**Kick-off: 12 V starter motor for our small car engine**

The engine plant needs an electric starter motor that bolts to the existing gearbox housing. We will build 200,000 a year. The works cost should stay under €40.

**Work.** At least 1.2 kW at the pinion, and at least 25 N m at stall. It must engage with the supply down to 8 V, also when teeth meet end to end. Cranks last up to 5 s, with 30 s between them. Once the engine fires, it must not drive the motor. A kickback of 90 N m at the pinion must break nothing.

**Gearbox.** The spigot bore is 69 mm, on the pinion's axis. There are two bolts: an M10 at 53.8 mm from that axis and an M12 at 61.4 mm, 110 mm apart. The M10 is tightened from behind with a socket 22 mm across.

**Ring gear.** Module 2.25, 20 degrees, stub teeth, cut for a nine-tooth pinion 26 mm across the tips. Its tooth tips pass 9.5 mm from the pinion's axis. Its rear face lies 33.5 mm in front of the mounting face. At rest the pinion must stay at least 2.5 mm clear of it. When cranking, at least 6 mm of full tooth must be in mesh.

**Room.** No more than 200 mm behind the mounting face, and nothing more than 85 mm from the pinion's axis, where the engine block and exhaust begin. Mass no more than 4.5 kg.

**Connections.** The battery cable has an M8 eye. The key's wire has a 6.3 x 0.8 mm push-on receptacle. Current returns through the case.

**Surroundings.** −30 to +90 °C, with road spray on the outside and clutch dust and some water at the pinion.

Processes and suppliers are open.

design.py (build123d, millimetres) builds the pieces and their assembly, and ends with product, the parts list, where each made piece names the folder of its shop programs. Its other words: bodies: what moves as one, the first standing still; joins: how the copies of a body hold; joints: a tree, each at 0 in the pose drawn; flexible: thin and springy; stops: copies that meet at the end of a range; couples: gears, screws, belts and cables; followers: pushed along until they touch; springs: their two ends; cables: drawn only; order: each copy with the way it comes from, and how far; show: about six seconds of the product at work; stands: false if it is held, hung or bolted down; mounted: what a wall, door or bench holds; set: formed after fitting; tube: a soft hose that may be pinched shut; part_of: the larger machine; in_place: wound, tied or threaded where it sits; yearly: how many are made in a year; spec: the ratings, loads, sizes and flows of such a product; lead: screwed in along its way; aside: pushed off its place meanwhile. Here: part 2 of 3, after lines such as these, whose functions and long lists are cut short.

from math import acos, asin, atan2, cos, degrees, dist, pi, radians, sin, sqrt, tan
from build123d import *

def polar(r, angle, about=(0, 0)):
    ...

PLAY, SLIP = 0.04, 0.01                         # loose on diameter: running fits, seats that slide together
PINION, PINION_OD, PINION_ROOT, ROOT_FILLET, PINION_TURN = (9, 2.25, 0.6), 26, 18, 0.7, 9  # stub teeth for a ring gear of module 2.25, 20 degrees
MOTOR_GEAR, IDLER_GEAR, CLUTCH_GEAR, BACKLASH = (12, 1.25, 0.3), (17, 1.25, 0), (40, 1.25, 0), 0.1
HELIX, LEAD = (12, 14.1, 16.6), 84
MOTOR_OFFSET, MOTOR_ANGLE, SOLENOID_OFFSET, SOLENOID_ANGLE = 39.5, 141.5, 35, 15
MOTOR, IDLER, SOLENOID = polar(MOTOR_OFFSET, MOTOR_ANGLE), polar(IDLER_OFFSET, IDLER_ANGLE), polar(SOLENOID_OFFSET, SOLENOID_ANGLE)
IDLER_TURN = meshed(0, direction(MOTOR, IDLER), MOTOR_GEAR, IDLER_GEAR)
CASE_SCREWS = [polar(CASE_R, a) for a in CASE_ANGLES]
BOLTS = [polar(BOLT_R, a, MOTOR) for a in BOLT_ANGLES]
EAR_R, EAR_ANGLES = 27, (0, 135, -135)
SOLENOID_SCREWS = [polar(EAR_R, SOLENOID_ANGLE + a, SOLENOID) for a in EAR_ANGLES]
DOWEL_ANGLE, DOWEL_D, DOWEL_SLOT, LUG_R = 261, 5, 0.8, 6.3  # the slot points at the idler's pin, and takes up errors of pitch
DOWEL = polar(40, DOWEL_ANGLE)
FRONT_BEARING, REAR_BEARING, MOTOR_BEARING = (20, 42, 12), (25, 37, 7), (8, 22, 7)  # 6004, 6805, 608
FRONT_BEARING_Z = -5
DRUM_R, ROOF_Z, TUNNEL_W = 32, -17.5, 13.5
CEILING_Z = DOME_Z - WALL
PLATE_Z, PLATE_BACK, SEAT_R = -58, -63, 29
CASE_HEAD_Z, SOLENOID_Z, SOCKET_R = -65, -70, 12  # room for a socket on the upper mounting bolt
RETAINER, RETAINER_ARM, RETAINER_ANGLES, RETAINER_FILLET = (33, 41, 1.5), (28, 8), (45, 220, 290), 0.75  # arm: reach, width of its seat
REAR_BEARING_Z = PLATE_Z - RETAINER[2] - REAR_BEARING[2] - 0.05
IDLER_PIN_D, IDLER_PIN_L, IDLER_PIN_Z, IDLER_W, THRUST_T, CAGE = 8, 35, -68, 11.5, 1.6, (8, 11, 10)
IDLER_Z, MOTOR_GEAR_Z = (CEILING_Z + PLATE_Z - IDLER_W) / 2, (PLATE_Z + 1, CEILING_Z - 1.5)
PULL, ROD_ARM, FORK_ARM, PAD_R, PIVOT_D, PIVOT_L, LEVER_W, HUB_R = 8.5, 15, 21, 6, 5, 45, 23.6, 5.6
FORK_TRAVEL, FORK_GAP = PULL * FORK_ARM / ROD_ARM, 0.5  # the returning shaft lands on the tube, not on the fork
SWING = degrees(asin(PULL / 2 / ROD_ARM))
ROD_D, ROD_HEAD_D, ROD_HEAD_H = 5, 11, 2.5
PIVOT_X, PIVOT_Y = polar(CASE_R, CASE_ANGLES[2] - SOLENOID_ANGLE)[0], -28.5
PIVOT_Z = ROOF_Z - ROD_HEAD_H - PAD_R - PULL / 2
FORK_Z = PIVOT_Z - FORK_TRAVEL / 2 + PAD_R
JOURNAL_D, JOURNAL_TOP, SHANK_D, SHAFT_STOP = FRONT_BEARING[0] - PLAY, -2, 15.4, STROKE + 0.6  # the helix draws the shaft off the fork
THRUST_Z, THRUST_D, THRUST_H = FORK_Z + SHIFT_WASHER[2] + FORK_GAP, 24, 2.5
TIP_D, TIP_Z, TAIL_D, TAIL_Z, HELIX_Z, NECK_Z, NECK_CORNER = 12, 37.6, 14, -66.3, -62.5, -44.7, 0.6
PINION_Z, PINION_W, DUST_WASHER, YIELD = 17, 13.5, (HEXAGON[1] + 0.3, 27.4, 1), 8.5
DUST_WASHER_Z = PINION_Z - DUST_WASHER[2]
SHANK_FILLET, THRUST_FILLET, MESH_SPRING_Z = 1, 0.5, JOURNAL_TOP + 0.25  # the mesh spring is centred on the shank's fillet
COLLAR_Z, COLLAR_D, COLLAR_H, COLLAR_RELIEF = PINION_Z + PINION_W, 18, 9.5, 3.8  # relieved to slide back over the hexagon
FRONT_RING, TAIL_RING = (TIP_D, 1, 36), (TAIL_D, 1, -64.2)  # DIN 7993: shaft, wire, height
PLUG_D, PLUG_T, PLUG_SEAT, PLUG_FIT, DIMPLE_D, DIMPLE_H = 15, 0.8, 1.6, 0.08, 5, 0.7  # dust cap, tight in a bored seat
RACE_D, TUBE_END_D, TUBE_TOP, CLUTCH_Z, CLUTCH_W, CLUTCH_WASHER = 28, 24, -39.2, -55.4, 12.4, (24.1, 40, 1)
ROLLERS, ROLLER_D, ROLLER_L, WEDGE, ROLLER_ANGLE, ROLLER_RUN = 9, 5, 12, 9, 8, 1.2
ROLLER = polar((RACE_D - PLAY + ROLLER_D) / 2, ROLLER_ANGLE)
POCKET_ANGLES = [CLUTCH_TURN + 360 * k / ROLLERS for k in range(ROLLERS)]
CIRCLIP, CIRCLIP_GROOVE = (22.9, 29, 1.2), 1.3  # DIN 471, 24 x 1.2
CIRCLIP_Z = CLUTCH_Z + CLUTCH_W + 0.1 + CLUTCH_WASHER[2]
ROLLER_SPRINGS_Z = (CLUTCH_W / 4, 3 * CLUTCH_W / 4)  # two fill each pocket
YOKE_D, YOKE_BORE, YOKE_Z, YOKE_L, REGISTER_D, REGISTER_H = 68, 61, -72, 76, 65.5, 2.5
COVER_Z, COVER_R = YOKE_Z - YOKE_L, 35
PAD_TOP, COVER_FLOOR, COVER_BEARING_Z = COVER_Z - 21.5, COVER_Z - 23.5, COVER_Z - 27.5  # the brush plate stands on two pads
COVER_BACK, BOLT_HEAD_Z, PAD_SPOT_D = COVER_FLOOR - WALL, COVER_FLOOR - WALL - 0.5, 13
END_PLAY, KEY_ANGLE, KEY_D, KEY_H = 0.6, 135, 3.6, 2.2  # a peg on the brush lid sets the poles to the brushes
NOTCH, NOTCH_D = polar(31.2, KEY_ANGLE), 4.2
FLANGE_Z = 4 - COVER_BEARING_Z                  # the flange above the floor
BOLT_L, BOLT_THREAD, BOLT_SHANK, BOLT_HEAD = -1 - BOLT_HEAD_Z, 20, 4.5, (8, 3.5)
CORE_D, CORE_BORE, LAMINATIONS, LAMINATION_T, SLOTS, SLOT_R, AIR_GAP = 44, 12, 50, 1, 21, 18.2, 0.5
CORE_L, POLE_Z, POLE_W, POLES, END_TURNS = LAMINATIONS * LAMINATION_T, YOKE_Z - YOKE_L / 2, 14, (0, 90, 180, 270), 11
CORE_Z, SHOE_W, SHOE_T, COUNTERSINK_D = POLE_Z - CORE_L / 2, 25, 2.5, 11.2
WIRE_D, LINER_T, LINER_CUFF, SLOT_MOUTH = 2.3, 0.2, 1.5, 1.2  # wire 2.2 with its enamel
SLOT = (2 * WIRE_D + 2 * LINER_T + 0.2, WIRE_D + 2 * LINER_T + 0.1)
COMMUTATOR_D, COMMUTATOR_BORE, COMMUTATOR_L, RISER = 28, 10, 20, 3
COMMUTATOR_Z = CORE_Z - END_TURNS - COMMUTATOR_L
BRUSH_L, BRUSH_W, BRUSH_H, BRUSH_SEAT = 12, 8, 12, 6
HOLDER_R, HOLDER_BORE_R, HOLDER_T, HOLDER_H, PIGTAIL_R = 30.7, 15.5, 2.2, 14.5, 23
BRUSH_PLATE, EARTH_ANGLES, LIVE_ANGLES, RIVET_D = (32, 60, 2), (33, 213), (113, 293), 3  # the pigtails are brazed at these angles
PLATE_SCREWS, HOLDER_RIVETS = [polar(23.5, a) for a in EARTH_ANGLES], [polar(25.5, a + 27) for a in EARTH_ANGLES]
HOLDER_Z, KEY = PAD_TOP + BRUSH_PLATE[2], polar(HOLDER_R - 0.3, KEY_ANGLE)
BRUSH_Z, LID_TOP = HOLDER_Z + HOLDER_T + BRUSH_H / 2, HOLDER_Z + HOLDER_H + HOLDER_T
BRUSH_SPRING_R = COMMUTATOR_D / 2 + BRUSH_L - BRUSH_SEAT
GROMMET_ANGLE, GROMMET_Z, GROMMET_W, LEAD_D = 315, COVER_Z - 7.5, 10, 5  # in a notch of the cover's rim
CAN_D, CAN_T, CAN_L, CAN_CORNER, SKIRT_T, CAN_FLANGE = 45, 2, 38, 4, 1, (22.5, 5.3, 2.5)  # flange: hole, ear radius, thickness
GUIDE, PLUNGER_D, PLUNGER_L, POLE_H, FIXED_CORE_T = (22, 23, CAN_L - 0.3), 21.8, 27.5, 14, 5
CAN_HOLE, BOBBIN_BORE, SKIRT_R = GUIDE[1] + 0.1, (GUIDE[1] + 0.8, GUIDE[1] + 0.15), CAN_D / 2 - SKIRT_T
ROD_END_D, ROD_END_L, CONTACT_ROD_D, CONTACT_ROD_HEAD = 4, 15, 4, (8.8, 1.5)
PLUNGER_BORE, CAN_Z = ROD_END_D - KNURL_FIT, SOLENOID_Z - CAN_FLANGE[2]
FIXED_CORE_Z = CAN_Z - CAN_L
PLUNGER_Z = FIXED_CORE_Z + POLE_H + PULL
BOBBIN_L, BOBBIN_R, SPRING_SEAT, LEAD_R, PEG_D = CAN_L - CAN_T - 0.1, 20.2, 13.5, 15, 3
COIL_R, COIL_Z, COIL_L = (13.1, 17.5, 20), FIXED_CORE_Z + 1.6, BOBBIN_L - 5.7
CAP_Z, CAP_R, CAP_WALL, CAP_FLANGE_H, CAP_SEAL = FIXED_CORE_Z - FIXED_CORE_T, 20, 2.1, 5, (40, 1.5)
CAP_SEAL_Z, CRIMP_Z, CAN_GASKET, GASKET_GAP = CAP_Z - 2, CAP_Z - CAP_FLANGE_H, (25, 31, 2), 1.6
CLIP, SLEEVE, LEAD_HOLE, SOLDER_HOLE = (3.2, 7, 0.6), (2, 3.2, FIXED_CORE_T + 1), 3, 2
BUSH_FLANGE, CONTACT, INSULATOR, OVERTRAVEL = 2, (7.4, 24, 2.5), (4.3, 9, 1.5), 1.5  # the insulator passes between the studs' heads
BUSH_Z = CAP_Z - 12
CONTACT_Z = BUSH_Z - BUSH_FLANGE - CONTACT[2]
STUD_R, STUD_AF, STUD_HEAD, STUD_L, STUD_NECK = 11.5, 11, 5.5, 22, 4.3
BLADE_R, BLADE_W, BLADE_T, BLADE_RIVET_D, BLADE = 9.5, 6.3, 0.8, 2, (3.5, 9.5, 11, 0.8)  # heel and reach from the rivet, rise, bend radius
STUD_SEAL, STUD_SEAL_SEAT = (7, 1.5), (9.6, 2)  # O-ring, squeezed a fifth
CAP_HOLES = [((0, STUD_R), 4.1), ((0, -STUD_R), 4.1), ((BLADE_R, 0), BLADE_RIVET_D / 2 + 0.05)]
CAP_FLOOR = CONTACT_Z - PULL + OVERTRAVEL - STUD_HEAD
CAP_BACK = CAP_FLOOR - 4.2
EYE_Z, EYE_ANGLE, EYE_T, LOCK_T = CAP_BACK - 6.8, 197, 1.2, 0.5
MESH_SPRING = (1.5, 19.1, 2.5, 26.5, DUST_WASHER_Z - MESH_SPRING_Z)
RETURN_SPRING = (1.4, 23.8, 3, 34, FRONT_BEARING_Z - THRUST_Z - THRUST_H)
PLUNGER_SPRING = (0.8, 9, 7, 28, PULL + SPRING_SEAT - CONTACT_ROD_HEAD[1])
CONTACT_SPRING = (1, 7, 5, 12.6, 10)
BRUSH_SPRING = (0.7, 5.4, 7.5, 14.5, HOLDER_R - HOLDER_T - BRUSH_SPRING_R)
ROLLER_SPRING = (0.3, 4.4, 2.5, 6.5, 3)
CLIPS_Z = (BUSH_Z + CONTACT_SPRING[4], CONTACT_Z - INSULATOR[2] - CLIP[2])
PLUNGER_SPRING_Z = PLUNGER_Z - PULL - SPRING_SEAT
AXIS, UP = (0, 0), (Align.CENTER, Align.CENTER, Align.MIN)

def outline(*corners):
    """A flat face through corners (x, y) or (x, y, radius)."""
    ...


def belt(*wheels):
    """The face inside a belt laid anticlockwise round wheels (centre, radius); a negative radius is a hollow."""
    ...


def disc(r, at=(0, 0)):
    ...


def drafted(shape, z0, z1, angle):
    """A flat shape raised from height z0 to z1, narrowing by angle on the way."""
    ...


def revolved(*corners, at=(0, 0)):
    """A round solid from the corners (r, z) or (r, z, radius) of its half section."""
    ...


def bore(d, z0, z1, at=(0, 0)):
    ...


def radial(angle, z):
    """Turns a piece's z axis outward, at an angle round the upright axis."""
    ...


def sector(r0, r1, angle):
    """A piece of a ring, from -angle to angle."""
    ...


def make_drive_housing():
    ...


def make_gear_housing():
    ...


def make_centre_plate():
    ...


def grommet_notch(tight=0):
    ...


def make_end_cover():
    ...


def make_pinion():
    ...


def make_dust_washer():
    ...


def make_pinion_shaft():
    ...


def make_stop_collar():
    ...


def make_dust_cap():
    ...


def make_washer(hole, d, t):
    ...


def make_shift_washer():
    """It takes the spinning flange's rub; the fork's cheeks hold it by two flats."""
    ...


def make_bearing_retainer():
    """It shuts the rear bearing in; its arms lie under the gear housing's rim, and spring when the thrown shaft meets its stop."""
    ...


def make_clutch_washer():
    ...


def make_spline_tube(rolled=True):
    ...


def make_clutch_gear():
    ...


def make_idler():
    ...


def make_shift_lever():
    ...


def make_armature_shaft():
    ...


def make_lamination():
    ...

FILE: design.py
def make_yoke():
    r, step, end = YOKE_D / 2, (REGISTER_D - 2 * PLAY) / 2, YOKE_L / 2 + REGISTER_H
    with BuildPart() as p:
        add(revolved((YOKE_BORE / 2, 0), (r, 0), (r, YOKE_L / 2), (step, YOKE_L / 2), (step, end - 0.4), (step - 0.4, end), (YOKE_BORE / 2, end)))
        mirror(about=Plane.XY)
        with Locations([radial(angle, 0) * Pos(0, 0, r) for angle in POLES]):
            CounterSinkHole(2.75, COUNTERSINK_D / 2, 6, 90)
        add(revolved((0, -end), (NOTCH_D / 2, -end), (NOTCH_D / 2, KEY_H - end), (0, KEY_H + 0.3 * NOTCH_D - end), at=NOTCH), mode=Mode.SUBTRACT)
    return p.part

def pole_shoe_blank():
    r = CORE_D / 2 + AIR_GAP
    with BuildPart() as p:
        with BuildSketch():
            add(sector(r, YOKE_BORE / 2, 45))
            Rectangle(YOKE_D, POLE_W, mode=Mode.INTERSECT)
            add(sector(r, r + SHOE_T, 40).intersect(outline((0, -SHOE_W / 2), (40, -SHOE_W / 2), (40, SHOE_W / 2), (0, SHOE_W / 2))).face())
        extrude(amount=CORE_L / 2, both=True)
    return p.part


def make_pole_shoe():
    with BuildPart() as p:
        add(pole_shoe_blank())
        add(radial(0, 0) * bore(5, 0, YOKE_D), mode=Mode.SUBTRACT)
    return p.part


def make_through_bolt():
    with BuildPart() as p:
        add(revolved((0, 0), (BOLT_SHANK / 2, 0), (BOLT_SHANK / 2, BOLT_THREAD - BOLT_L), (2.5, BOLT_THREAD - BOLT_L), (2.5, 0.6 - BOLT_L), (1.9, -BOLT_L), (0, -BOLT_L)))
        add(revolved(*bolt_head_section()))
        with BuildSketch(Plane.XY.offset(1)):
            Circle(BOLT_HEAD[0])
            RegularPolygon(BOLT_HEAD[0] / 2, 6, major_radius=False, mode=Mode.SUBTRACT)
        extrude(amount=BOLT_HEAD[1], mode=Mode.SUBTRACT)
    return p.part


def bolt_head_section():
    """A hexagon head over a round flange, before its flats are formed."""
    across, high = BOLT_HEAD
    return [(0, 0), (across / 2 + 0.8, 0), (across / 2 + 0.8, high + 0.5), (across / 2 - 0.1, high + 1), (0, high + 1)]


def make_brush_holder():
    with BuildPart() as p:
        add(drafted(disc(HOLDER_R) - disc(HOLDER_BORE_R), 0, HOLDER_H, 0.7))
        with BuildSketch(mode=Mode.PRIVATE) as gaps:
            Circle(HOLDER_R + 3)
            for angle in POLES[:2]:
                Rectangle(80, BRUSH_W + 5.2, rotation=angle, mode=Mode.SUBTRACT)
        add(drafted(gaps.sketch, HOLDER_T, HOLDER_H, -1), mode=Mode.SUBTRACT)
        with BuildSketch(mode=Mode.PRIVATE) as channels:
            for angle in POLES[:2]:
                Rectangle(2 * (HOLDER_R - HOLDER_T), BRUSH_W + 0.2, rotation=angle)
        add(drafted(channels.sketch, HOLDER_T, HOLDER_H, -0.7), mode=Mode.SUBTRACT)
        for at, angle in zip(HOLDER_RIVETS, EARTH_ANGLES):  # a post for the rivet; a window over the screw and the earthed pigtail
            add(drafted(disc(3.8, at), HOLDER_T, HOLDER_H, 1))
            add(drafted(disc(RIVET_D / 2 + 0.05, at), HOLDER_H, 0, -0.5), mode=Mode.SUBTRACT)
            add(drafted(disc(7, polar(27, angle)), 0, HOLDER_T, -2), mode=Mode.SUBTRACT)
    return p.part


def make_brush_lid():
    with BuildPart() as p:
        with BuildSketch(mode=Mode.PRIVATE) as plan:
            Circle(HOLDER_R - 0.3)
            Circle(HOLDER_BORE_R, mode=Mode.SUBTRACT)
            for angle in POLES[:2]:  # slots and notches for the pigtails and the motor lead
                SlotOverall(2 * PIGTAIL_R + 3.5, 3.5, rotation=angle, mode=Mode.SUBTRACT)
            add([disc(5.5, polar(HOLDER_R, a)) for a in EARTH_ANGLES + LIVE_ANGLES] + [disc(8, polar(HOLDER_R, GROMMET_ANGLE))], mode=Mode.SUBTRACT)
            add([disc(RIVET_D / 2 + 0.05, at) for at in HOLDER_RIVETS], mode=Mode.SUBTRACT)
        add(drafted(plan.sketch, 0, HOLDER_T, 2))
        add(drafted(disc(KEY_D / 2, KEY), 0, HOLDER_T + KEY_H, 1))
    return p.part


def make_brush_plate():
    with BuildPart() as p:
        add(make_washer(*BRUSH_PLATE))
        with Locations(HOLDER_RIVETS):
            Hole(RIVET_D / 2 + 0.05)
        with Locations(PLATE_SCREWS):
            Hole(2)
    return p.part


# ---------------------------------------------------------------- solenoid

def make_can(crimped=True):
    """The core rests on the step in its mouth; the thin skirt is rolled over the cap's flange."""
    r, hole, end = CAN_D / 2, CAN_HOLE / 2, CRIMP_Z - CAN_Z
    lip = [(r, end - SKIRT_T, SKIRT_T), (CAP_R + 0.2, end - SKIRT_T), (CAP_R + 0.2, end), (SKIRT_R, end)] if crimped else [(r, end - 2), (SKIRT_R, end - 2)]
    return revolved((hole, 0), (r, 0, CAN_CORNER + CAN_T), *lip, (SKIRT_R, -CAN_L), (r - CAN_T, -CAN_L), (r - CAN_T, -CAN_T, CAN_CORNER), (hole, -CAN_T))


def make_can_flange():
    hole, ear, t = CAN_FLANGE
    with BuildPart() as p:
        with BuildSketch() as plan:
            Circle(CAN_D / 2 - 2)
            for angle in EAR_ANGLES:
                SlotCenterPoint(polar(EAR_R / 2, angle), polar(EAR_R, angle), 2 * ear)
            fillet(plan.vertices().filter_by(lambda v: abs(dist(AXIS, (v.X, v.Y)) - CAN_D / 2 + 2) < 0.01), 3)
            add([disc(hole / 2)] + [disc(2.65, polar(EAR_R, a)) for a in EAR_ANGLES], mode=Mode.SUBTRACT)
        extrude(amount=t)
    return p.part


def make_guide_tube():
    return make_washer(*GUIDE)


def make_fixed_core():
    with BuildPart() as p:
        with BuildSketch():
            Circle(SKIRT_R - 0.05)
            with PolarLocations(LEAD_R, 2):
                Circle(LEAD_HOLE / 2, mode=Mode.SUBTRACT)
            with PolarLocations(LEAD_R, 2, 90):
                Circle(PEG_D / 2 + 0.1, mode=Mode.SUBTRACT)
        extrude(amount=-FIXED_CORE_T)
        Cylinder(GUIDE[0] / 2 - 0.05, POLE_H, align=UP)
        with Locations((0, 0, POLE_H)):
            CounterBoreHole(CONTACT_ROD_D / 2 + 0.1, PLUNGER_SPRING[1] / 2 + 0.4, SPRING_SEAT)
    return p.part


def make_plunger():
    return make_washer(PLUNGER_BORE, PLUNGER_D, PLUNGER_L)

def rod_section():
    """The plunger is pressed on the thin, knurled end, up to the shoulder."""
    r, neck, shoulder, end = ROD_D / 2, ROOF_Z - ROD_HEAD_H, PLUNGER_Z + PLUNGER_L, ROD_END_D / 2
    return [(0, ROOF_Z), (ROD_HEAD_D / 2 - 0.5, ROOF_Z), (ROD_HEAD_D / 2, ROOF_Z - 0.5), (ROD_HEAD_D / 2, neck), (r, neck), (r, shoulder),
            (end, shoulder), (end, shoulder - ROD_END_L + 1), (end - 0.3, shoulder - ROD_END_L), (0, shoulder - ROD_END_L)]


def make_plunger_rod():
    return revolved(*rod_section())


def contact_rod_section():
    r, (d, t), end = CONTACT_ROD_D / 2, CONTACT_ROD_HEAD, CLIPS_Z[1] - 1.2
    return [(0, PLUNGER_Z), (d / 2, PLUNGER_Z), (d / 2, PLUNGER_Z - t), (r, PLUNGER_Z - t), (r, end + 0.4), (r - 0.4, end), (0, end)]


def make_contact_rod():
    with BuildPart() as p:
        add(revolved(*contact_rod_section()))
        add([Pos(0, 0, z) * make_washer(CLIP[0], CONTACT_ROD_D + 1, CLIP[2] + 0.05) for z in CLIPS_Z], mode=Mode.SUBTRACT)
    return p.part


def make_bobbin():
    front = COIL_L + 3.2
    with BuildPart() as p:
        add(revolved((BOBBIN_BORE[0] / 2, 0), (COIL_R[0] + 1, 0), (BOBBIN_R, 0.15), (BOBBIN_R, 1.45), (COIL_R[0], 1.6), (COIL_R[0], front - 1.6), (BOBBIN_R, front - 1.45),
                     (BOBBIN_R, front - 0.15), (COIL_R[0] + 0.5, front), (COIL_R[0] + 0.3, BOBBIN_L), (BOBBIN_BORE[1] / 2, BOBBIN_L)))
        with BuildSketch():  # notches for the leads
            with PolarLocations(BOBBIN_R, 2):
                SlotOverall(2 * (BOBBIN_R - LEAD_R) + 3.4, 3.4)
        extrude(amount=1.6, mode=Mode.SUBTRACT)
        add([bore(PEG_D, -2, 1, (0, y)) for y in (LEAD_R, -LEAD_R)])  # pegs key it to the core
    return p.part


def make_contact_bush():
    r, t = CONTACT_ROD_D / 2 + 0.1, CONTACT[2]
    return revolved((r, 0), (CONTACT[0] / 2 - 0.2, 0), (CONTACT[0] / 2 - 0.15, t), (6, t), (5.95, t + BUSH_FLANGE), (r + 0.05, t + BUSH_FLANGE))


def make_contact_ring():
    return make_washer(*CONTACT)


def make_can_gasket():
    return make_washer(*CAN_GASKET)


def make_solenoid_cap():
    seat = SKIRT_R - 0.8 * CAP_SEAL[1]
    with BuildPart() as p:
        add(revolved((0, CAP_Z), (seat, CAP_Z), (seat, CAP_SEAL_Z), (SKIRT_R - 0.05, CAP_SEAL_Z), (SKIRT_R - 0.1, CRIMP_Z),
                     (CAP_R, CRIMP_Z), (CAP_R - 0.3, CAP_BACK, 0.8), (0, CAP_BACK)))
        add(drafted(disc(CAP_R - CAP_WALL), CAP_Z, CAP_FLOOR, 0.8), mode=Mode.SUBTRACT)
        for y, inward in ((STUD_R, 270), (-STUD_R, 90)):  # blocks that keep the studs from turning, and seats of their seals
            for angle in (inward - 60, inward + 60):
                middle = polar(STUD_AF / 2 + 1.65, angle, (0, y))
                add(drafted(belt(*[(polar(side * 2.5, angle + 90, middle), 1.5) for side in (-1, 1)]), CAP_FLOOR, CAP_FLOOR + 3, 1))
            add(drafted(disc(STUD_SEAL_SEAT[0] / 2, (0, y)), CAP_BACK, CAP_BACK + STUD_SEAL_SEAT[1], 0.5), mode=Mode.SUBTRACT)
        for side in (-1, 1):  # funnels that lead the windings' ends out, and ribs that key the blade
            add(drafted(disc(SOLDER_HOLE / 2, (side * LEAD_R, 0)), CAP_BACK, CAP_FLOOR, -14), mode=Mode.SUBTRACT)
            add(drafted(belt(*[((x, side * (BLADE_W / 2 + 1.15)), 1) for x in (BLADE_R + 1, LEAD_R + 1)]), CAP_BACK, CAP_BACK - 2, 1))
        add(drafted(belt(((-5.5, 0), 1.2), ((3, 0), 1.2)), CAP_BACK, CAP_BACK - 6, 1))  # fence between the nuts
        for at, r in CAP_HOLES:
            add(drafted(disc(r, at), CAP_BACK, CAP_FLOOR, -0.5), mode=Mode.SUBTRACT)
    return p.part


def make_terminal_stud():
    with BuildPart() as p:
        with BuildSketch():
            RegularPolygon(STUD_AF / 2, 6, major_radius=False)
        extrude(amount=STUD_HEAD)
        # M8, for the battery cable's eye
        add(revolved((0, 0), (3.6, 0), (3.6, -STUD_NECK), (4, -STUD_NECK), (4, 0.7 - STUD_L), (3.3, -STUD_L), (0, -STUD_L)))
    return p.part


def make_blade():
    """6.3 x 0.8 tab for the key's push-on receptacle."""
    heel, foot, rise, bend = BLADE
    with BuildPart() as p:
        with BuildSketch(Plane.XZ):
            add(outline((-heel, 0), (foot + BLADE_T, 0, bend + BLADE_T), (foot + BLADE_T, rise), (foot, rise), (foot, BLADE_T, bend), (-heel, BLADE_T)))
        extrude(amount=BLADE_W / 2, both=True)
        chamfer(p.edges().filter_by(Axis.X).group_by(Axis.Z)[-1], 1)
        Hole(BLADE_RIVET_D / 2 + 0.05)
        with Locations((LEAD_R - BLADE_R, 0)):
            Hole(SOLDER_HOLE / 2)
    return p.part


def make_motor_tag():
    """The motor stud's washer; the pull-in winding's end is soldered in its tail."""
    tail = (-LEAD_R, STUD_R)
    with BuildPart() as p:
        with BuildSketch():
            add([disc(8), belt((AXIS, 3), (tail, 3))])
            add([disc(4.2), disc(SOLDER_HOLE / 2, tail)], mode=Mode.SUBTRACT)
        extrude(amount=THRUST_T)
    return p.part


# ---------------------------------------------------------------- springs and bought parts

def make_spring(wire, d, coils, free, fitted):
    return make_washer(d - 2 * wire, d, fitted)


def make_bearing(hole, d, width):
    """Inner and outer ring."""
    between = hole + 0.32 * (d - hole)
    return make_washer(hole, between, width), make_washer(between + 0.4, d, width)


def make_pin(d, length, edge):
    return revolved((0, 0), (d / 2 - edge, 0), (d / 2, edge), (d / 2, length - edge), (d / 2 - edge, length), (0, length))


def make_screw(d, length, head, across, high):
    with BuildPart() as p:
        Cylinder(d / 2, length, align=(Align.CENTER, Align.CENTER, Align.MAX))
        chamfer(p.edges().group_by(Axis.Z)[0], 0.12 * d)
        if head == "countersunk":
            add(revolved((0, 0), (across / 2, 0), (0, -across / 2)))
        else:
            add(revolved((0, 0), (across / 2, 0), (across / 2, high, {"pan": 0.55, "socket": 0.08}[head] * high), (0, high)))
        with BuildSketch(Plane.XY.offset(high)):
            if head == "pan":
                Rectangle(0.9 * d, 0.2 * d)
                Rectangle(0.2 * d, 0.9 * d)
            else:
                RegularPolygon(0.4 * d if head == "socket" else 0.3 * d, 6, major_radius=False)
        extrude(amount=-0.4 * d, mode=Mode.SUBTRACT)
    return p.part


def make_nut(d, across, high):
    corner = across / 2 / cos(pi / 6)
    with BuildPart() as p:
        extrude(outline(*[polar(corner, 60 * k) for k in range(6)]), high)
        add(revolved((0, 0), (across / 2, 0), (corner + 0.1, 0.1 * across), (corner + 0.1, high - 0.1 * across), (across / 2, high), (0, high)), mode=Mode.INTERSECT)
        Hole(d / 2)
    return p.part


def make_o_ring(hole, cord):
    return Torus((hole + cord) / 2, cord / 2)


def make_clip(hole, d, t, gap):
    return make_washer(hole, d, t) - Pos(d / 2, 0) * Box(d, gap, 3 * t)


def make_snap_ring(d, wire, z):
    return Pos(0, 0, z) * (Torus(d / 2, wire / 2) - Pos(d / 2, 0) * Box(4, 3, 4))


def make_rivet(d, grip):
    """Semi-tubular: only the hollow tail is rolled over, on the metal, so the shank doesn't swell in the phenolic."""
    hollow, roll, floor = 0.35 * d, -grip - 0.25 * d, 0.5 * d - grip
    return revolved((0, 0.3 * d), (d, 0.3 * d, 0.2 * d), (d, 0), (d / 2, 0), (d / 2, -grip), (0.8 * d, -grip),
                    (0.8 * d, roll, 0.2 * d), (hollow, roll, 0.2 * d), (hollow, floor), (0, floor))


def make_commutator():
    with BuildPart() as p:
        add(revolved((COMMUTATOR_BORE / 2, 0), (COMMUTATOR_D / 2, 0), (COMMUTATOR_D / 2, COMMUTATOR_L - RISER), (SLOT_R + 1, COMMUTATOR_L - RISER),
                     (SLOT_R + 1, COMMUTATOR_L), (COMMUTATOR_BORE / 2, COMMUTATOR_L)))
        with PolarLocations(COMMUTATOR_D / 2, SLOTS):
            Box(1.4, 0.6, COMMUTATOR_L - RISER, align=UP, mode=Mode.SUBTRACT)
    return p.part


def make_slot_liners():
    with BuildPart() as p:
        with BuildSketch():
            with PolarLocations(SLOT_R, SLOTS):
                SlotOverall(SLOT[0] - 0.05, SLOT[1] - 0.05)
        extrude(amount=CORE_L / 2 + LINER_CUFF, both=True)
        add(Pos(0, 0, -CORE_L / 2) * make_washer(CORE_BORE + 0.5, CORE_D - 0.5, -0.8))
        with BuildSketch():
            with PolarLocations(SLOT_R, SLOTS):
                SlotOverall(*[size - 0.05 - 2 * LINER_T for size in SLOT])
        extrude(amount=CORE_L, both=True, mode=Mode.SUBTRACT)
    return p.part


def make_armature_winding():
    inner, outer = SLOT_R - SLOT[0] / 2 - 0.5, SLOT_R + SLOT[0] / 2 + 0.2
    with BuildPart() as p:
        with BuildSketch():
            with PolarLocations(SLOT_R, SLOTS):
                SlotOverall(2 * WIRE_D, WIRE_D)
        extrude(amount=CORE_L / 2 + 2)
        add(revolved((inner, CORE_L / 2 + 2), (outer, CORE_L / 2 + 2), (outer, CORE_L / 2 + END_TURNS, 2), (inner, CORE_L / 2 + END_TURNS, 2)))
        mirror(about=Plane.XY)
    return p.part


def make_field_coil():
    with BuildPart() as p:
        extrude(sector(CORE_D / 2 + AIR_GAP + SHOE_T, YOKE_BORE / 2, 41), CORE_L, both=True)
        with BuildSketch(Plane.YZ):
            RectangleRounded(POLE_W + 22, CORE_L + 16, 9)
            Rectangle(POLE_W + 0.2, CORE_L + 0.2, mode=Mode.SUBTRACT)
        extrude(amount=YOKE_D, mode=Mode.INTERSECT)
    return p.part


def make_brush():
    with BuildPart() as p:
        Box(COMMUTATOR_D / 2 + BRUSH_L, BRUSH_W, BRUSH_H, align=(Align.MIN, Align.CENTER, Align.CENTER))
        Hole(COMMUTATOR_D / 2)
        add(radial(0, 0) * bore(BRUSH_SPRING[1] + 0.4, BRUSH_SPRING_R, HOLDER_R), mode=Mode.SUBTRACT)
    return p.part


def make_grommet():
    """Tight on the lead, in the cover's notch and against the yoke."""
    inside, outside, step, back = HOLDER_R + 0.8, COVER_R + 0.25, REGISTER_D / 2 - 0.1, GROMMET_Z - GROMMET_W / 2 - 1.5
    with BuildPart() as p:
        add(revolved((inside - 1.5, back), (outside + 2, back, 1), (outside + 2, COVER_Z, 1), (outside, COVER_Z), (outside, COVER_Z + 0.1), (step, COVER_Z + 0.1),
                     (step, COVER_Z - REGISTER_H + 0.1), (inside - 1.5, COVER_Z - REGISTER_H + 0.1)))
        add(grommet_notch(1.5), mode=Mode.INTERSECT)
        add(Pos(0, 0, back) * make_washer(2 * inside, 2 * outside, 20) - grommet_notch(0.15), mode=Mode.SUBTRACT)
        add(radial(GROMMET_ANGLE, GROMMET_Z) * bore(LEAD_D - 0.4, 0, 50), mode=Mode.SUBTRACT)
    return p.part


def make_cable_eye():
    with BuildPart() as p:
        extrude(belt(((0, 0), 7.5), ((12, 0), 3)), EYE_T)
        Hole(4.2)
        add(radial(0, EYE_T / 2) * Pos(0, 0, 11) * make_washer(LEAD_D, LEAD_D + 2, 8))
    return p.part


if __name__ == "__main__":
    base = Pos(0, 0, FLANGE_Z)
    on = lambda at, z, turn=0: base * Pos(*at, z) * Rot(0, 0, turn)
    drive = lambda z, turn=PINION_TURN: on((0, 0), z, turn)
    motor = lambda z, turn=0: on(MOTOR, z, turn)
    solenoid = lambda z: on(SOLENOID, z, SOLENOID_ANGLE)
    pivot = base * Rot(0, 0, SOLENOID_ANGLE) * Pos(PIVOT_X, 0, PIVOT_Z)
    down = Rot(180, 0, 0)
    pockets = [drive(CLUTCH_Z, angle) for angle in POCKET_ANGLES]
    studs = [solenoid(0) * Pos(0, y) for y in (STUD_R, -STUD_R)]  # battery, motor
    locks = [studs[0] * Pos(0, 0, EYE_Z + EYE_T) * down, studs[1] * Pos(0, 0, EYE_Z) * down]  # the car's cable goes under the first

    front_inner, front_outer = make_bearing(*FRONT_BEARING)
    rear_inner, rear_outer = make_bearing(*REAR_BEARING)
    motor_inner, motor_outer = make_bearing(*MOTOR_BEARING)
    motor_bearings = [motor(CEILING_Z), motor(COVER_BEARING_Z + END_PLAY)]
    lamination, shoe, coil, brush, stud = make_lamination(), make_pole_shoe(), make_field_coil(), make_brush(), make_terminal_stud()
    washer = make_washer(8.4, 16, THRUST_T)

    assembly = Compound(children=[
        base * make_gear_housing(),  # Gear housing-1
        base * make_drive_housing(),  # Drive housing-1
        base * make_centre_plate(),  # Centre plate-1
        motor(0) * make_end_cover(),  # End cover-1
        *[on(at, CASE_HEAD_Z) * down * make_screw(5, 60, "socket", 8.5, 5) for at in CASE_SCREWS],  # Case screw
        *[on(at, BOLT_HEAD_Z) * down * make_through_bolt() for at in BOLTS],  # Through bolt
        on(DOWEL, PLATE_Z - 6) * make_pin(DOWEL_D, 12, 0.5),  # Dowel-1
        drive(PINION_Z) * make_pinion(),  # Pinion-1
        drive(DUST_WASHER_Z) * make_dust_washer(),  # Dust washer-1
        drive(0) * make_pinion_shaft(),  # Pinion shaft-1
        drive(COLLAR_Z) * make_stop_collar(),  # Stop collar-1
        drive(COLLAR_Z + COLLAR_H - PLUG_SEAT) * make_dust_cap(),  # Dust cap-1
        drive(0) * make_snap_ring(*FRONT_RING),  # Snap ring-1
        drive(0) * make_snap_ring(*TAIL_RING),  # Tail ring-1
        drive(FORK_Z, SOLENOID_ANGLE) * make_shift_washer(),  # Shift washer-1
        drive(MESH_SPRING_Z) * make_spring(*MESH_SPRING),  # Mesh spring-1
        drive(THRUST_Z + THRUST_H) * make_spring(*RETURN_SPRING),  # Return spring-1
        drive(FRONT_BEARING_Z) * front_inner,  # Front bearing inner-1
        drive(FRONT_BEARING_Z) * front_outer,  # Front bearing outer-1
        drive(REAR_BEARING_Z) * rear_inner,  # Rear bearing inner-1
        drive(REAR_BEARING_Z) * rear_outer,  # Rear bearing outer-1
        drive(PLATE_Z - RETAINER[2], 0) * make_bearing_retainer(),  # Bearing retainer-1
        drive(0) * make_spline_tube(),  # Spline tube-1
        pockets[0] * make_clutch_gear(),  # Clutch gear-1
        *[place * Pos(*ROLLER, (CLUTCH_W - ROLLER_L) / 2) * make_pin(ROLLER_D, ROLLER_L, 0.3) for place in pockets],  # Roller
        *[place * Pos(ROLLER[0], ROLLER[1] - ROLLER_D / 2, z) * Rot(90, 0, 0) * make_spring(*ROLLER_SPRING) for place in pockets for z in ROLLER_SPRINGS_Z],  # Roller spring
        drive(CIRCLIP_Z - CLUTCH_WASHER[2]) * make_clutch_washer(),  # Clutch washer-1
        drive(CIRCLIP_Z) * make_clip(*CIRCLIP, 3),  # Circlip-1
        on(IDLER, IDLER_Z, IDLER_TURN) * make_idler(),  # Idler-1
        on(IDLER, IDLER_Z + (IDLER_W - CAGE[2]) / 2) * make_washer(CAGE[0] + 2 * SLIP, CAGE[1] - 2 * SLIP, CAGE[2]),  # Needle cage-1
        on(IDLER, IDLER_PIN_Z) * make_pin(IDLER_PIN_D, IDLER_PIN_L, 0.8),  # Idler pin-1
        *[on(IDLER, z) * washer for z in (CEILING_Z - THRUST_T, PLATE_Z)],  # Thrust washer
        pivot * Rot(0, -SWING, 0) * make_shift_lever(),  # Shift lever-1
        pivot * Pos(0, PIVOT_Y) * Rot(-90, 0, 0) * make_pin(PIVOT_D, PIVOT_L, 0.5),  # Pivot pin-1
        motor(0) * make_armature_shaft(),  # Armature shaft-1

        *[motor(CORE_Z + CORE_L - (k + 1) * LAMINATION_T) * lamination for k in range(LAMINATIONS)],  # Lamination
        motor(POLE_Z) * make_slot_liners(),  # Slot liners-1
        motor(POLE_Z) * make_armature_winding(),  # Armature winding-1
        motor(COMMUTATOR_Z) * make_commutator(),  # Commutator-1
        *[place * motor_inner for place in motor_bearings],  # Motor bearing inner
        *[place * motor_outer for place in motor_bearings],  # Motor bearing outer
        motor(POLE_Z) * make_yoke(),  # Yoke-1
        *[motor(POLE_Z, a) * shoe for a in POLES],  # Pole shoe
        *[motor(POLE_Z, a) * coil for a in POLES],  # Field coil
        *[motor(0) * radial(a, POLE_Z) * Pos(0, 0, YOKE_D / 2) * make_screw(5, 10, "countersunk", COUNTERSINK_D, 0) for a in POLES],  # Pole screw
        motor(PAD_TOP) * make_brush_plate(),  # Brush plate-1
        motor(HOLDER_Z) * make_brush_holder(),  # Brush holder-1
        motor(HOLDER_Z + HOLDER_H) * make_brush_lid(),  # Brush lid-1
        *[motor(BRUSH_Z, a) * brush for a in POLES],  # Brush
        *[motor(0) * radial(a, BRUSH_Z) * Pos(0, 0, BRUSH_SPRING_R) * make_spring(*BRUSH_SPRING) for a in POLES],  # Brush spring
        *[motor(LID_TOP) * Pos(*at) * make_rivet(RIVET_D, LID_TOP - PAD_TOP) for at in HOLDER_RIVETS],  # Holder rivet
        *[motor(COVER_BACK) * Pos(*at) * down * make_screw(4, 10, "pan", 8, 3.1) for at in PLATE_SCREWS],  # Holder screw
        motor(0) * make_grommet(),  # Grommet-1
        solenoid(SOLENOID_Z + (GASKET_GAP - CAN_GASKET[2]) / 2) * make_can_gasket(),  # Can gasket-1
        solenoid(CAN_Z) * make_can_flange(),  # Can flange-1
        solenoid(FIXED_CORE_Z) * make_guide_tube(),  # Guide tube-1
        solenoid(CAN_Z) * make_can(),  # Solenoid can-1
        solenoid(FIXED_CORE_Z) * make_fixed_core(),  # Fixed core-1
        *[solenoid(CAP_Z) * Pos(x, 0) * make_washer(*SLEEVE) for x in (LEAD_R, -LEAD_R)],  # Lead sleeve
        solenoid(FIXED_CORE_Z) * make_bobbin(),  # Bobbin-1
        solenoid(COIL_Z) * make_washer(2 * COIL_R[0], 2 * COIL_R[1], COIL_L),  # Pull winding-1
        solenoid(COIL_Z) * make_washer(2 * COIL_R[1], 2 * COIL_R[2], COIL_L),  # Hold winding-1
        solenoid(PLUNGER_Z) * make_plunger(),  # Plunger-1
        solenoid(0) * make_plunger_rod(),  # Plunger rod-1
        solenoid(0) * make_contact_rod(),  # Contact rod-1
        solenoid(PLUNGER_SPRING_Z) * make_spring(*PLUNGER_SPRING),  # Plunger spring-1
        *[solenoid(z) * make_clip(*CLIP, 2.7) for z in CLIPS_Z],  # Rod clip
        solenoid(BUSH_Z) * make_spring(*CONTACT_SPRING),  # Contact spring-1
        solenoid(CONTACT_Z) * make_contact_bush(),  # Contact bush-1
        solenoid(CONTACT_Z) * make_contact_ring(),  # Contact ring-1
        solenoid(CONTACT_Z - INSULATOR[2]) * make_washer(*INSULATOR),  # Insulating washer-1
        solenoid((CAP_Z + CAP_SEAL_Z) / 2) * make_o_ring(*CAP_SEAL),  # Cap seal-1
        solenoid(0) * make_solenoid_cap(),  # Solenoid cap-1
        *[on(at, CAN_Z) * down * make_screw(5, 12, "socket", 8.5, 5) for at in SOLENOID_SCREWS],  # Solenoid screw
        *[place * Pos(0, 0, CAP_FLOOR) * stud for place in studs],  # Terminal stud
        *[place * Pos(0, 0, CAP_BACK + STUD_SEAL_SEAT[1] / 2) * make_o_ring(*STUD_SEAL) for place in studs],  # Stud seal
        studs[0] * Pos(0, 0, CAP_BACK) * down * washer,  # Stud washer-1
        studs[1] * Pos(0, 0, CAP_BACK - THRUST_T) * make_motor_tag(),  # Motor tag-1
        *[place * Pos(0, 0, CAP_BACK - THRUST_T) * down * make_nut(8, 13, 4) for place in studs],  # Stud nut
        studs[1] * Pos(0, 0, EYE_Z) * Rot(0, 0, EYE_ANGLE - SOLENOID_ANGLE) * make_cable_eye(),  # Cable eye-1
        *[place * make_washer(8.4, 16, LOCK_T) for place in locks],  # Spring washer
        *[place * Pos(0, 0, LOCK_T) * make_nut(8, 13, 6.8) for place in locks],  # Cable nut
        solenoid(CAP_BACK) * Pos(BLADE_R, 0) * down * make_blade(),  # Blade-1
        solenoid(CAP_FLOOR) * Pos(BLADE_R, 0) * make_rivet(BLADE_RIVET_D, CAP_FLOOR - CAP_BACK + BLADE_T),  # Blade rivet-1
    ])

Z, BACK = [0, 0, 1], [0, 0, -1]
point = lambda at, z: [*at, FLANGE_Z + z]
toward = lambda angle, length=1: [*polar(length, angle), 0]
copies = lambda name, count: [f"{name}-{k + 1}" for k in range(count)]
made = lambda name, material, finish, **more: {name: {"folder": name.lower().replace(" ", "_"), "material": material, "finish": finish, **more}}
put = lambda names, way, travel: {"put": [names] if isinstance(names, str) else names, "from": way, "travel": travel}
wound = lambda name: {"put": [name], "in_place": "wound"}
spring = lambda name, size, a, b, at, z: {"copy": name, "from": [a, point(at, z)], "to": [b, point(at, z + size[4])]}
near = lambda r, angle, z: point(polar(r, angle, MOTOR), z)
beside = lambda r, angle, z: point(polar(r, SOLENOID_ANGLE + angle, SOLENOID), z)
way = lambda angle, rise: [*polar(1, angle), rise]
pocket_point = lambda angle, z, back: point(polar(ROLLER[1] - ROLLER_D / 2 - back, angle + 90, polar(ROLLER[0], angle)), CLUTCH_Z + z)
wire = lambda d, *stations: {"d": d, "finish": "copper", "through": [["frame", *station] for station in stations]}
link = lambda a: wire(LINK_D, (near(LINK_R, a - 30, FIELD_FRONT), Z), (near(LINK_R, a, FIELD_FRONT + 2), toward(a + 90)), (near(LINK_R, a + 30, FIELD_FRONT), BACK))
pigtail = lambda a, b, z: wire(LINK_D, (near(PIGTAIL_R, a, BRUSH_TOP), Z), (near(PIGTAIL_R + 2, (a + b) / 2, LID_TOP + 2), toward((a + b) / 2 + 80)),
                               (near(LINK_R, b, LID_TOP - 2), BACK), (near(LINK_R, b, z), BACK))
LINK_D, LINK_R, BUS_R, SPLICE_R, FEED_ANGLE, BRUSH_TOP = 2.5, 28, 28.8, 26, GROMMET_ANGLE + 22, BRUSH_Z + BRUSH_H / 2
FIELD_END, FIELD_FRONT, ENGAGED = CORE_Z - 8, CORE_Z + CORE_L + 8, 360 * SHAFT_STOP / LEAD
ALUMINIUM, GEAR_STEEL = "aluminium A380", "case-hardening steel 16MnCr5"

product = {
    "name": "Gear-reduction starter motor, 12 V 1.4 kW",
    "yearly": 200000,
    "stands": False, "mounted": ["Drive housing-1"], "part_of": "car engine",
    "pieces": {
        **made("Drive housing", ALUMINIUM, "aluminium"),
        **made("Gear housing", ALUMINIUM, "cast aluminium"),
        **made("Centre plate", ALUMINIUM, "cast aluminium"),
        **made("End cover", ALUMINIUM, "cast aluminium"),
        **made("Pinion", GEAR_STEEL, "steel"),
        **made("Pinion shaft", GEAR_STEEL, "steel"),
        **made("Dust washer", "steel DC01", "blackened steel"),
        **made("Dust cap", "steel DC01", "yellow zinc"),
        **made("Stop collar", "cold-heading steel C10C", "zinc steel"),
        **made("Shift washer", "phosphor bronze", "bronze"),
        **made("Bearing retainer", "spring steel", "steel"),
        **made("Spline tube", GEAR_STEEL, "steel", set=True),
        **made("Clutch gear", GEAR_STEEL, "steel"),
        **made("Clutch washer", "steel DC01", "steel"),
        **made("Idler", GEAR_STEEL, "steel"),
        **made("Shift lever", "PA6-GF30", "black plastic"),
        **made("Armature shaft", GEAR_STEEL, "steel"),
        **made("Lamination", "steel DC01", "steel"),
        **made("Yoke", "mild steel S235", "black paint"),
        **made("Pole shoe", "sintered steel", "steel"),
        **made("Through bolt", "bolt steel 23MnB4", "zinc steel"),
        **made("Brush holder", "bakelite", "brown plastic"),
        **made("Brush lid", "bakelite", "brown plastic"),
        **made("Brush plate", "steel DC01", "tin"),
        **made("Can flange", "steel DC01", "zinc steel"),
        **made("Guide tube", "brass C260", "brass"),
        **made("Solenoid can", "steel DC01", "zinc steel", set=True),
        **made("Fixed core", "sintered steel", "steel"),
        **made("Plunger", "sintered steel", "blackened steel"),
        **made("Plunger rod", "cold-heading steel C10C", "zinc steel"),
        **made("Contact rod", "brass C260", "brass"),
        **made("Bobbin", "PA6-GF30", "white plastic"),
        **made("Contact bush", "bakelite", "brown plastic"),
        **made("Contact ring", "copper", "copper"),
        **made("Can gasket", "rubber NBR", "black rubber"),
        **made("Solenoid cap", "bakelite", "black plastic"),
        **made("Terminal stud", "copper", "copper"),
        **made("Blade", "brass C260", "brass"),
        **made("Motor tag", "brass C260", "brass"),
        **{k: v for name in ("Mesh", "Return", "Plunger", "Contact", "Brush", "Roller") for k, v in made(f"{name} spring", "spring steel", "steel").items()},
        "Case screw": {"bought": "ISO4762 M5x60", "finish": "yellow zinc"},
        "Solenoid screw": {"bought": "ISO4762 M5x12"},
        "Pole screw": {"bought": "ISO10642 M5x10"},
        "Holder screw": {"bought": "ISO7045 M4x10"},
        **{f"{name} rivet": {"bought": f"semi-tubular rivet {size}", "material": "cold-heading steel C10C", "finish": "zinc steel", "set": True}
           for name, size in (("Holder", "3 x 21"), ("Blade", "2 x 6.5"))},
        "Stud washer": {"bought": "ISO7089 M8"},
        "Stud nut": {"bought": "ISO4035 M8"},
        "Cable nut": {"bought": "ISO4032 M8"},
        "Spring washer": {"bought": "DIN137 M8"},
        "Stud seal": {"bought": "ORING 7x1.5"},
        "Cap seal": {"bought": "ORING 40x1.5"},
        "Thrust washer": {"bought": "ISO7089 M8"},
        "Insulating washer": {"bought": "insulating washer 4.3 x 9 x 1.5", "material": "phenolic laminate", "finish": "brown plastic"},
        "Rod clip": {"bought": "DIN6799 3.2"},
        "Dowel": {"bought": "ISO2338 5x12"},
        "Pivot pin": {"bought": "ISO2338 5x45"},
        "Idler pin": {"bought": "hardened dowel pin ISO 8734 8 x 35", "material": "bearing steel 100Cr6", "finish": "steel"},
        **{f"{name} bearing {ring}": {"bought": f"BEARING {size}"} for name, size in (("Front", 6004), ("Rear", 6805), ("Motor", 608)) for ring in ("inner", "outer")},
        "Needle cage": {"bought": "needle roller bearing cage K 8 x 11 x 10", "material": "bearing steel 100Cr6", "finish": "steel", "grams": 2},
        "Roller": {"bought": "hardened bearing roller 5 x 12", "material": "bearing steel 100Cr6", "finish": "steel"},
        "Circlip": {"bought": "circlip DIN 471 24 x 1.2", "material": "spring steel", "finish": "blackened steel", "flexible": True},
        **{name: {"bought": f"round wire snap ring DIN 7993 A{d}", "material": "spring steel", "finish": "blackened steel", "flexible": True}
           for name, d in (("Snap ring", TIP_D), ("Tail ring", TAIL_D))},
        "Commutator": {"bought": "moulded commutator 28 x 10, 21 bars", "material": "copper", "finish": "copper", "grams": 65},
        "Brush": {"bought": "copper-graphite brush 8 x 12 x 12 with pigtail", "material": "copper", "finish": "brown", "grams": 6},
        "Slot liners": {"bought": "aramid insulating paper 0.2, cut and folded", "material": "card", "finish": "white plastic", "grams": 4},
        "Armature winding": {"bought": "enamelled copper wire 2.2, wave winding of 21 hairpins", "material": "copper", "finish": "copper", "grams": 185},
        "Field coil": {"bought": "enamelled flat copper wire 1 x 5, coil of 7 turns, taped", "material": "copper", "finish": "copper", "grams": 70},
        "Pull winding": {"bought": "enamelled copper wire 0.9, coil of 150 turns, 12 V", "material": "copper", "finish": "copper", "grams": 79},
        "Hold winding": {"bought": "enamelled copper wire 0.6, coil of 150 turns, 12 V", "material": "copper", "finish": "copper", "grams": 44},
        "Grommet": {"bought": "rubber slot grommet 10 x 5", "material": "rubber NBR", "finish": "black rubber"},
        "Lead sleeve": {"bought": "silicone insulating sleeve 2 x 3.2", "material": "silicone", "finish": "white plastic"},
        "Cable eye": {"bought": "crimp ring terminal M8, 10 mm2", "material": "copper", "finish": "tin"},
    },
    "bodies": {
        "frame": ["Gear housing-1"],
        "armature": ["Armature shaft-1", "Slot liners-1", "Armature winding-1", "Commutator-1", *copies("Lamination", LAMINATIONS), *copies("Motor bearing inner", 2)],
        "idler": ["Idler-1", "Needle cage-1"],
        "clutch": ["Clutch gear-1", *copies("Roller", ROLLERS), *copies("Roller spring", 2 * ROLLERS)],
        "tube": ["Spline tube-1", "Clutch washer-1", "Circlip-1", "Rear bearing inner-1", "Front bearing inner-1"],
        "shaft": ["Pinion shaft-1", "Stop collar-1", "Snap ring-1", "Tail ring-1", "Dust cap-1", "Return spring-1", "Mesh spring-1"],
        "pinion": ["Pinion-1", "Dust washer-1"],
        "washer": ["Shift washer-1"],
        "lever": ["Shift lever-1"],
        "plunger": ["Plunger-1", "Plunger rod-1"],
        "rod": ["Contact rod-1", "Plunger spring-1", *copies("Rod clip", 2)],
        "contact": ["Contact bush-1", "Contact ring-1", "Insulating washer-1"],
    },
    "joins": [
        *[[name, "Armature shaft-1", "press"] for name in ["Commutator-1", *copies("Lamination", LAMINATIONS), "Motor bearing inner-2"]],
        *[[name, "Gear housing-1", "press"] for name in ("Dowel-1", "Idler pin-1", "Motor bearing outer-1")],
        ["Front bearing outer-1", "Drive housing-1", "press"], ["Rear bearing inner-1", "Spline tube-1", "press"],
        ["Spline tube-1", "Rear bearing inner-1", "stake"], ["Blade rivet-1", "Blade-1", "stake"],
        *[[name, "Brush plate-1", "stake"] for name in copies("Holder rivet", 2)],
        ["Dust cap-1", "Stop collar-1", "press"], ["Plunger rod-1", "Plunger-1", "press"],
        ["Armature winding-1", "Commutator-1", "weld"], ["Can flange-1", "Solenoid can-1", "weld"],  # fused in the risers; spot-welded
        *[["Solenoid can-1", name, "crimp"] for name in ("Solenoid cap-1", "Fixed core-1")],
        ["Pull winding-1", "Bobbin-1", "linked"], ["Hold winding-1", "Pull winding-1", "linked"],
        ["Snap ring-1", "Pinion shaft-1", "snap"], ["Tail ring-1", "Pinion shaft-1", "snap"], ["Circlip-1", "Spline tube-1", "snap"],
        *[[name, "Fixed core-1", "press"] for name in copies("Lead sleeve", 2)],
        *[[name, "Contact rod-1", "snap"] for name in copies("Rod clip", 2)],
    ],
    "joints": [
        {"name": "motor", "type": "hinge", "on": "frame", "moves": "armature", "at": point(MOTOR, POLE_Z), "axis": BACK},
        {"name": "idle", "type": "hinge", "on": "frame", "moves": "idler", "at": point(IDLER, IDLER_Z), "axis": BACK},
        {"name": "crank", "type": "hinge", "on": "frame", "moves": "clutch", "at": point(AXIS, CLUTCH_Z), "axis": BACK},
        {"name": "overrun", "type": "hinge", "on": "clutch", "moves": "tube", "at": point(AXIS, CLUTCH_Z), "axis": BACK},
        {"name": "pull", "type": "slide", "on": "frame", "moves": "plunger", "at": point(SOLENOID, PLUNGER_Z), "axis": BACK, "range": [0, PULL]},
        {"name": "shift", "type": "hinge", "on": "frame", "moves": "lever", "at": point(polar(PIVOT_X, SOLENOID_ANGLE), PIVOT_Z),
         "axis": toward(SOLENOID_ANGLE + 90), "range": [0, 2 * SWING]},
        {"name": "throw", "type": "slide", "on": "frame", "moves": "washer", "at": point(AXIS, FORK_Z), "axis": Z, "range": [0, FORK_TRAVEL]},
        {"name": "engage", "type": "screw", "on": "tube", "moves": "shaft", "at": point(AXIS, THRUST_Z), "axis": Z, "pitch": LEAD, "range": [0, ENGAGED]},
        {"name": "yield", "type": "slide", "on": "shaft", "moves": "pinion", "at": point(AXIS, PINION_Z), "axis": BACK, "range": [0, YIELD]},
        {"name": "switch", "type": "slide", "on": "frame", "moves": "rod", "at": point(SOLENOID, CAP_Z), "axis": BACK, "range": [0, PULL]},
        {"name": "overtravel", "type": "slide", "on": "rod", "moves": "contact", "at": point(SOLENOID, CONTACT_Z), "axis": Z, "range": [0, OVERTRAVEL]},
    ],
    "couples": [
        {"follows": "idle", "drive": "motor", "ratio": -MOTOR_GEAR[0] / IDLER_GEAR[0], "between": ["Idler-1", "Armature shaft-1"]},
        {"follows": "crank", "drive": "idle", "ratio": -IDLER_GEAR[0] / CLUTCH_GEAR[0], "between": ["Clutch gear-1", "Idler-1"]},
    ],
    "followers": [
        {"joint": "shift", "between": ["Shift lever-1", "Plunger rod-1"], "toward": -1},
        {"joint": "throw", "between": ["Shift washer-1", "Shift lever-1"], "toward": -1},
        {"joint": "engage", "between": ["Pinion shaft-1", "Shift washer-1"], "toward": -1},
        {"joint": "switch", "between": ["Contact rod-1", "Plunger-1"], "toward": -1},
        {"joint": "overtravel", "between": ["Contact ring-1", "Terminal stud-1", "Terminal stud-2"], "toward": -1},
    ],
    "stops": [
        {"joint": "pull", "at": 0, "between": ["Plunger rod-1", "Gear housing-1"]},
        {"joint": "pull", "at": PULL, "between": ["Plunger-1", "Fixed core-1"]},
        {"joint": "engage", "at": 0, "between": ["Pinion shaft-1", "Spline tube-1"]},
        {"joint": "engage", "at": ENGAGED, "between": ["Tail ring-1", "Spline tube-1"]},
        {"joint": "yield", "at": YIELD, "between": ["Dust washer-1", "Pinion shaft-1"]},
        {"joint": "yield", "at": 0, "between": ["Pinion-1", "Stop collar-1"]},
    ],

    "springs": [
        spring("Mesh spring-1", MESH_SPRING, "shaft", "pinion", AXIS, MESH_SPRING_Z),
        spring("Return spring-1", RETURN_SPRING, "shaft", "tube", AXIS, THRUST_Z + THRUST_H),
        spring("Plunger spring-1", PLUNGER_SPRING, "frame", "rod", SOLENOID, PLUNGER_SPRING_Z),
        spring("Contact spring-1", CONTACT_SPRING, "contact", "rod", SOLENOID, BUSH_Z),
        *[{"copy": f"Brush spring-{k}", "from": ["frame", near(BRUSH_SPRING_R, a, BRUSH_Z)], "to": ["frame", near(HOLDER_R - HOLDER_T, a, BRUSH_Z)]}
          for k, a in enumerate(POLES, 1)],
        *[{"copy": f"Roller spring-{k}", "from": ["clutch", pocket_point(a, z, 0)], "to": ["clutch", pocket_point(a, z, ROLLER_SPRING[4])]}
          for k, (a, z) in enumerate([(a, z) for a in POCKET_ANGLES for z in ROLLER_SPRINGS_Z], 1)],
    ],
    "cables": [
        # Key: both windings are wound alike. Their sleeved ends pass through the cap and are soldered outside, which seals the holes:
        # two in the blade, the pull-in winding's last in the motor tag. The hold-in winding's last is welded to the core
        *[wire(d, (beside(LEAD_R + x, 0, CAP_BACK - BLADE_T), Z), (beside(LEAD_R + x, 0, COIL_Z), Z)) for d, x in ((0.9, -0.5), (0.6, 0.6))],
        wire(0.9, (beside(LEAD_R - 0.5, 180, COIL_Z), BACK), (beside(LEAD_R - 0.5, 180, CAP_BACK - THRUST_T), BACK)),
        wire(0.6, (beside(LEAD_R + 0.6, 180, COIL_Z), BACK), (beside(LEAD_R + 0.6, 180, CAP_Z - 1), BACK), (beside(LEAD_R + 0.6, 164, CAP_Z), Z)),
        # Motor stud to two pairs of field coils in parallel, neighbours wound opposite ways; each pair ends on a brush.
        # The lead runs straight in through the grommet, and the first wire of each pair is brazed to its end
        {**wire(LEAD_D, (point(polar(19, EYE_ANGLE, polar(STUD_R, SOLENOID_ANGLE - 90, SOLENOID)), EYE_Z + EYE_T / 2), toward(EYE_ANGLE)),
                (near(COVER_R + 3, GROMMET_ANGLE, GROMMET_Z), toward(GROMMET_ANGLE + 180)), (near(SPLICE_R, GROMMET_ANGLE, GROMMET_Z), toward(GROMMET_ANGLE + 180))),
         "finish": "black rubber"},
        wire(LINK_D, (near(SPLICE_R, GROMMET_ANGLE + 2, GROMMET_Z), Z), (near(LINK_R - 0.5, FEED_ANGLE, FIELD_END), way(FEED_ANGLE + 90, 1))),
        wire(LINK_D, (near(SPLICE_R, GROMMET_ANGLE - 2, GROMMET_Z), way(GROMMET_ANGLE, 2)),
             *[(near(BUS_R, a, FIELD_END - 2), toward(a - 90)) for a in (300, 270, 240, 210)], (near(BUS_R, 195, FIELD_END), Z)),
        link(45), link(225),
        # The field's two tails reach out of the yoke, and are brazed to two pigtails beside the holder; the other two to the brush plate
        *[wire(LINK_D, (near(LINK_R - 2.5, a + 5, FIELD_END), BACK), (near(LINK_R, a + 5, LID_TOP), BACK), (near(LINK_R, a + 5, BRUSH_Z), BACK)) for a in LIVE_ANGLES],
        *[pigtail(a, b, BRUSH_Z) for a, b in zip(POLES[1::2], LIVE_ANGLES)],
        *[pigtail(a, b, HOLDER_Z) for a, b in zip(POLES[::2], EARTH_ANGLES)],
    ],
    "order": [
        {"put": ["Gear housing-1"]},
        put(["Motor bearing inner-1", "Motor bearing outer-1"], BACK, 30),
        put(["Idler pin-1", "Dowel-1"], BACK, 30),
        {"group": "plunger", "steps": [{"put": ["Plunger rod-1"]}, put("Plunger-1", BACK, 20)]},
        put("@plunger", BACK, 55),
        {"put": ["Shift lever-1"], "path": [toward(SOLENOID_ANGLE, -17), [0, 0, -45]]},
        put("Pivot pin-1", toward(SOLENOID_ANGLE - 90), 60),
        {"group": "clutch", "steps": [
            {"put": ["Spline tube-1"]}, put("Clutch gear-1", Z, 20), put(copies("Roller", ROLLERS), Z, 20), put(copies("Roller spring", 2 * ROLLERS), Z, 20),
            put("Clutch washer-1", Z, 10), put("Circlip-1", Z, 10), put("Bearing retainer-1", BACK, 15), put(["Rear bearing inner-1", "Rear bearing outer-1"], BACK, 10)]},
        {"put": ["@clutch"], "path": [toward(SOLENOID_ANGLE, -2.8), [0, 0, -50]]},
        put("Shift washer-1", Z, 35),
        {"put": ["Pinion shaft-1"], "path": [[0, 0, 25], [0, 0, 45]], "lead": LEAD, "at": point(AXIS, TUBE_TOP)},
        put("Tail ring-1", BACK, 10),
        *[put(name, BACK, 30) for name in ("Thrust washer-1", "Needle cage-1", "Idler-1", "Thrust washer-2")],
        put("Centre plate-1", BACK, 80),
        put("Return spring-1", Z, 70),
        {"group": "nose", "steps": [{"put": ["Drive housing-1"]}, put(["Front bearing inner-1", "Front bearing outer-1"], BACK, 25)]},
        put("@nose", Z, 60),
        put(copies("Case screw", 3), BACK, 75),
        *[put(name, Z, 45) for name in ("Mesh spring-1", "Dust washer-1", "Pinion-1", "Stop collar-1")],
        {**put("Snap ring-1", Z, 10), "aside": {name: [0, 0, -3.3] for name in ("Stop collar-1", "Pinion-1", "Dust washer-1")}},  # pressed back to bare the groove
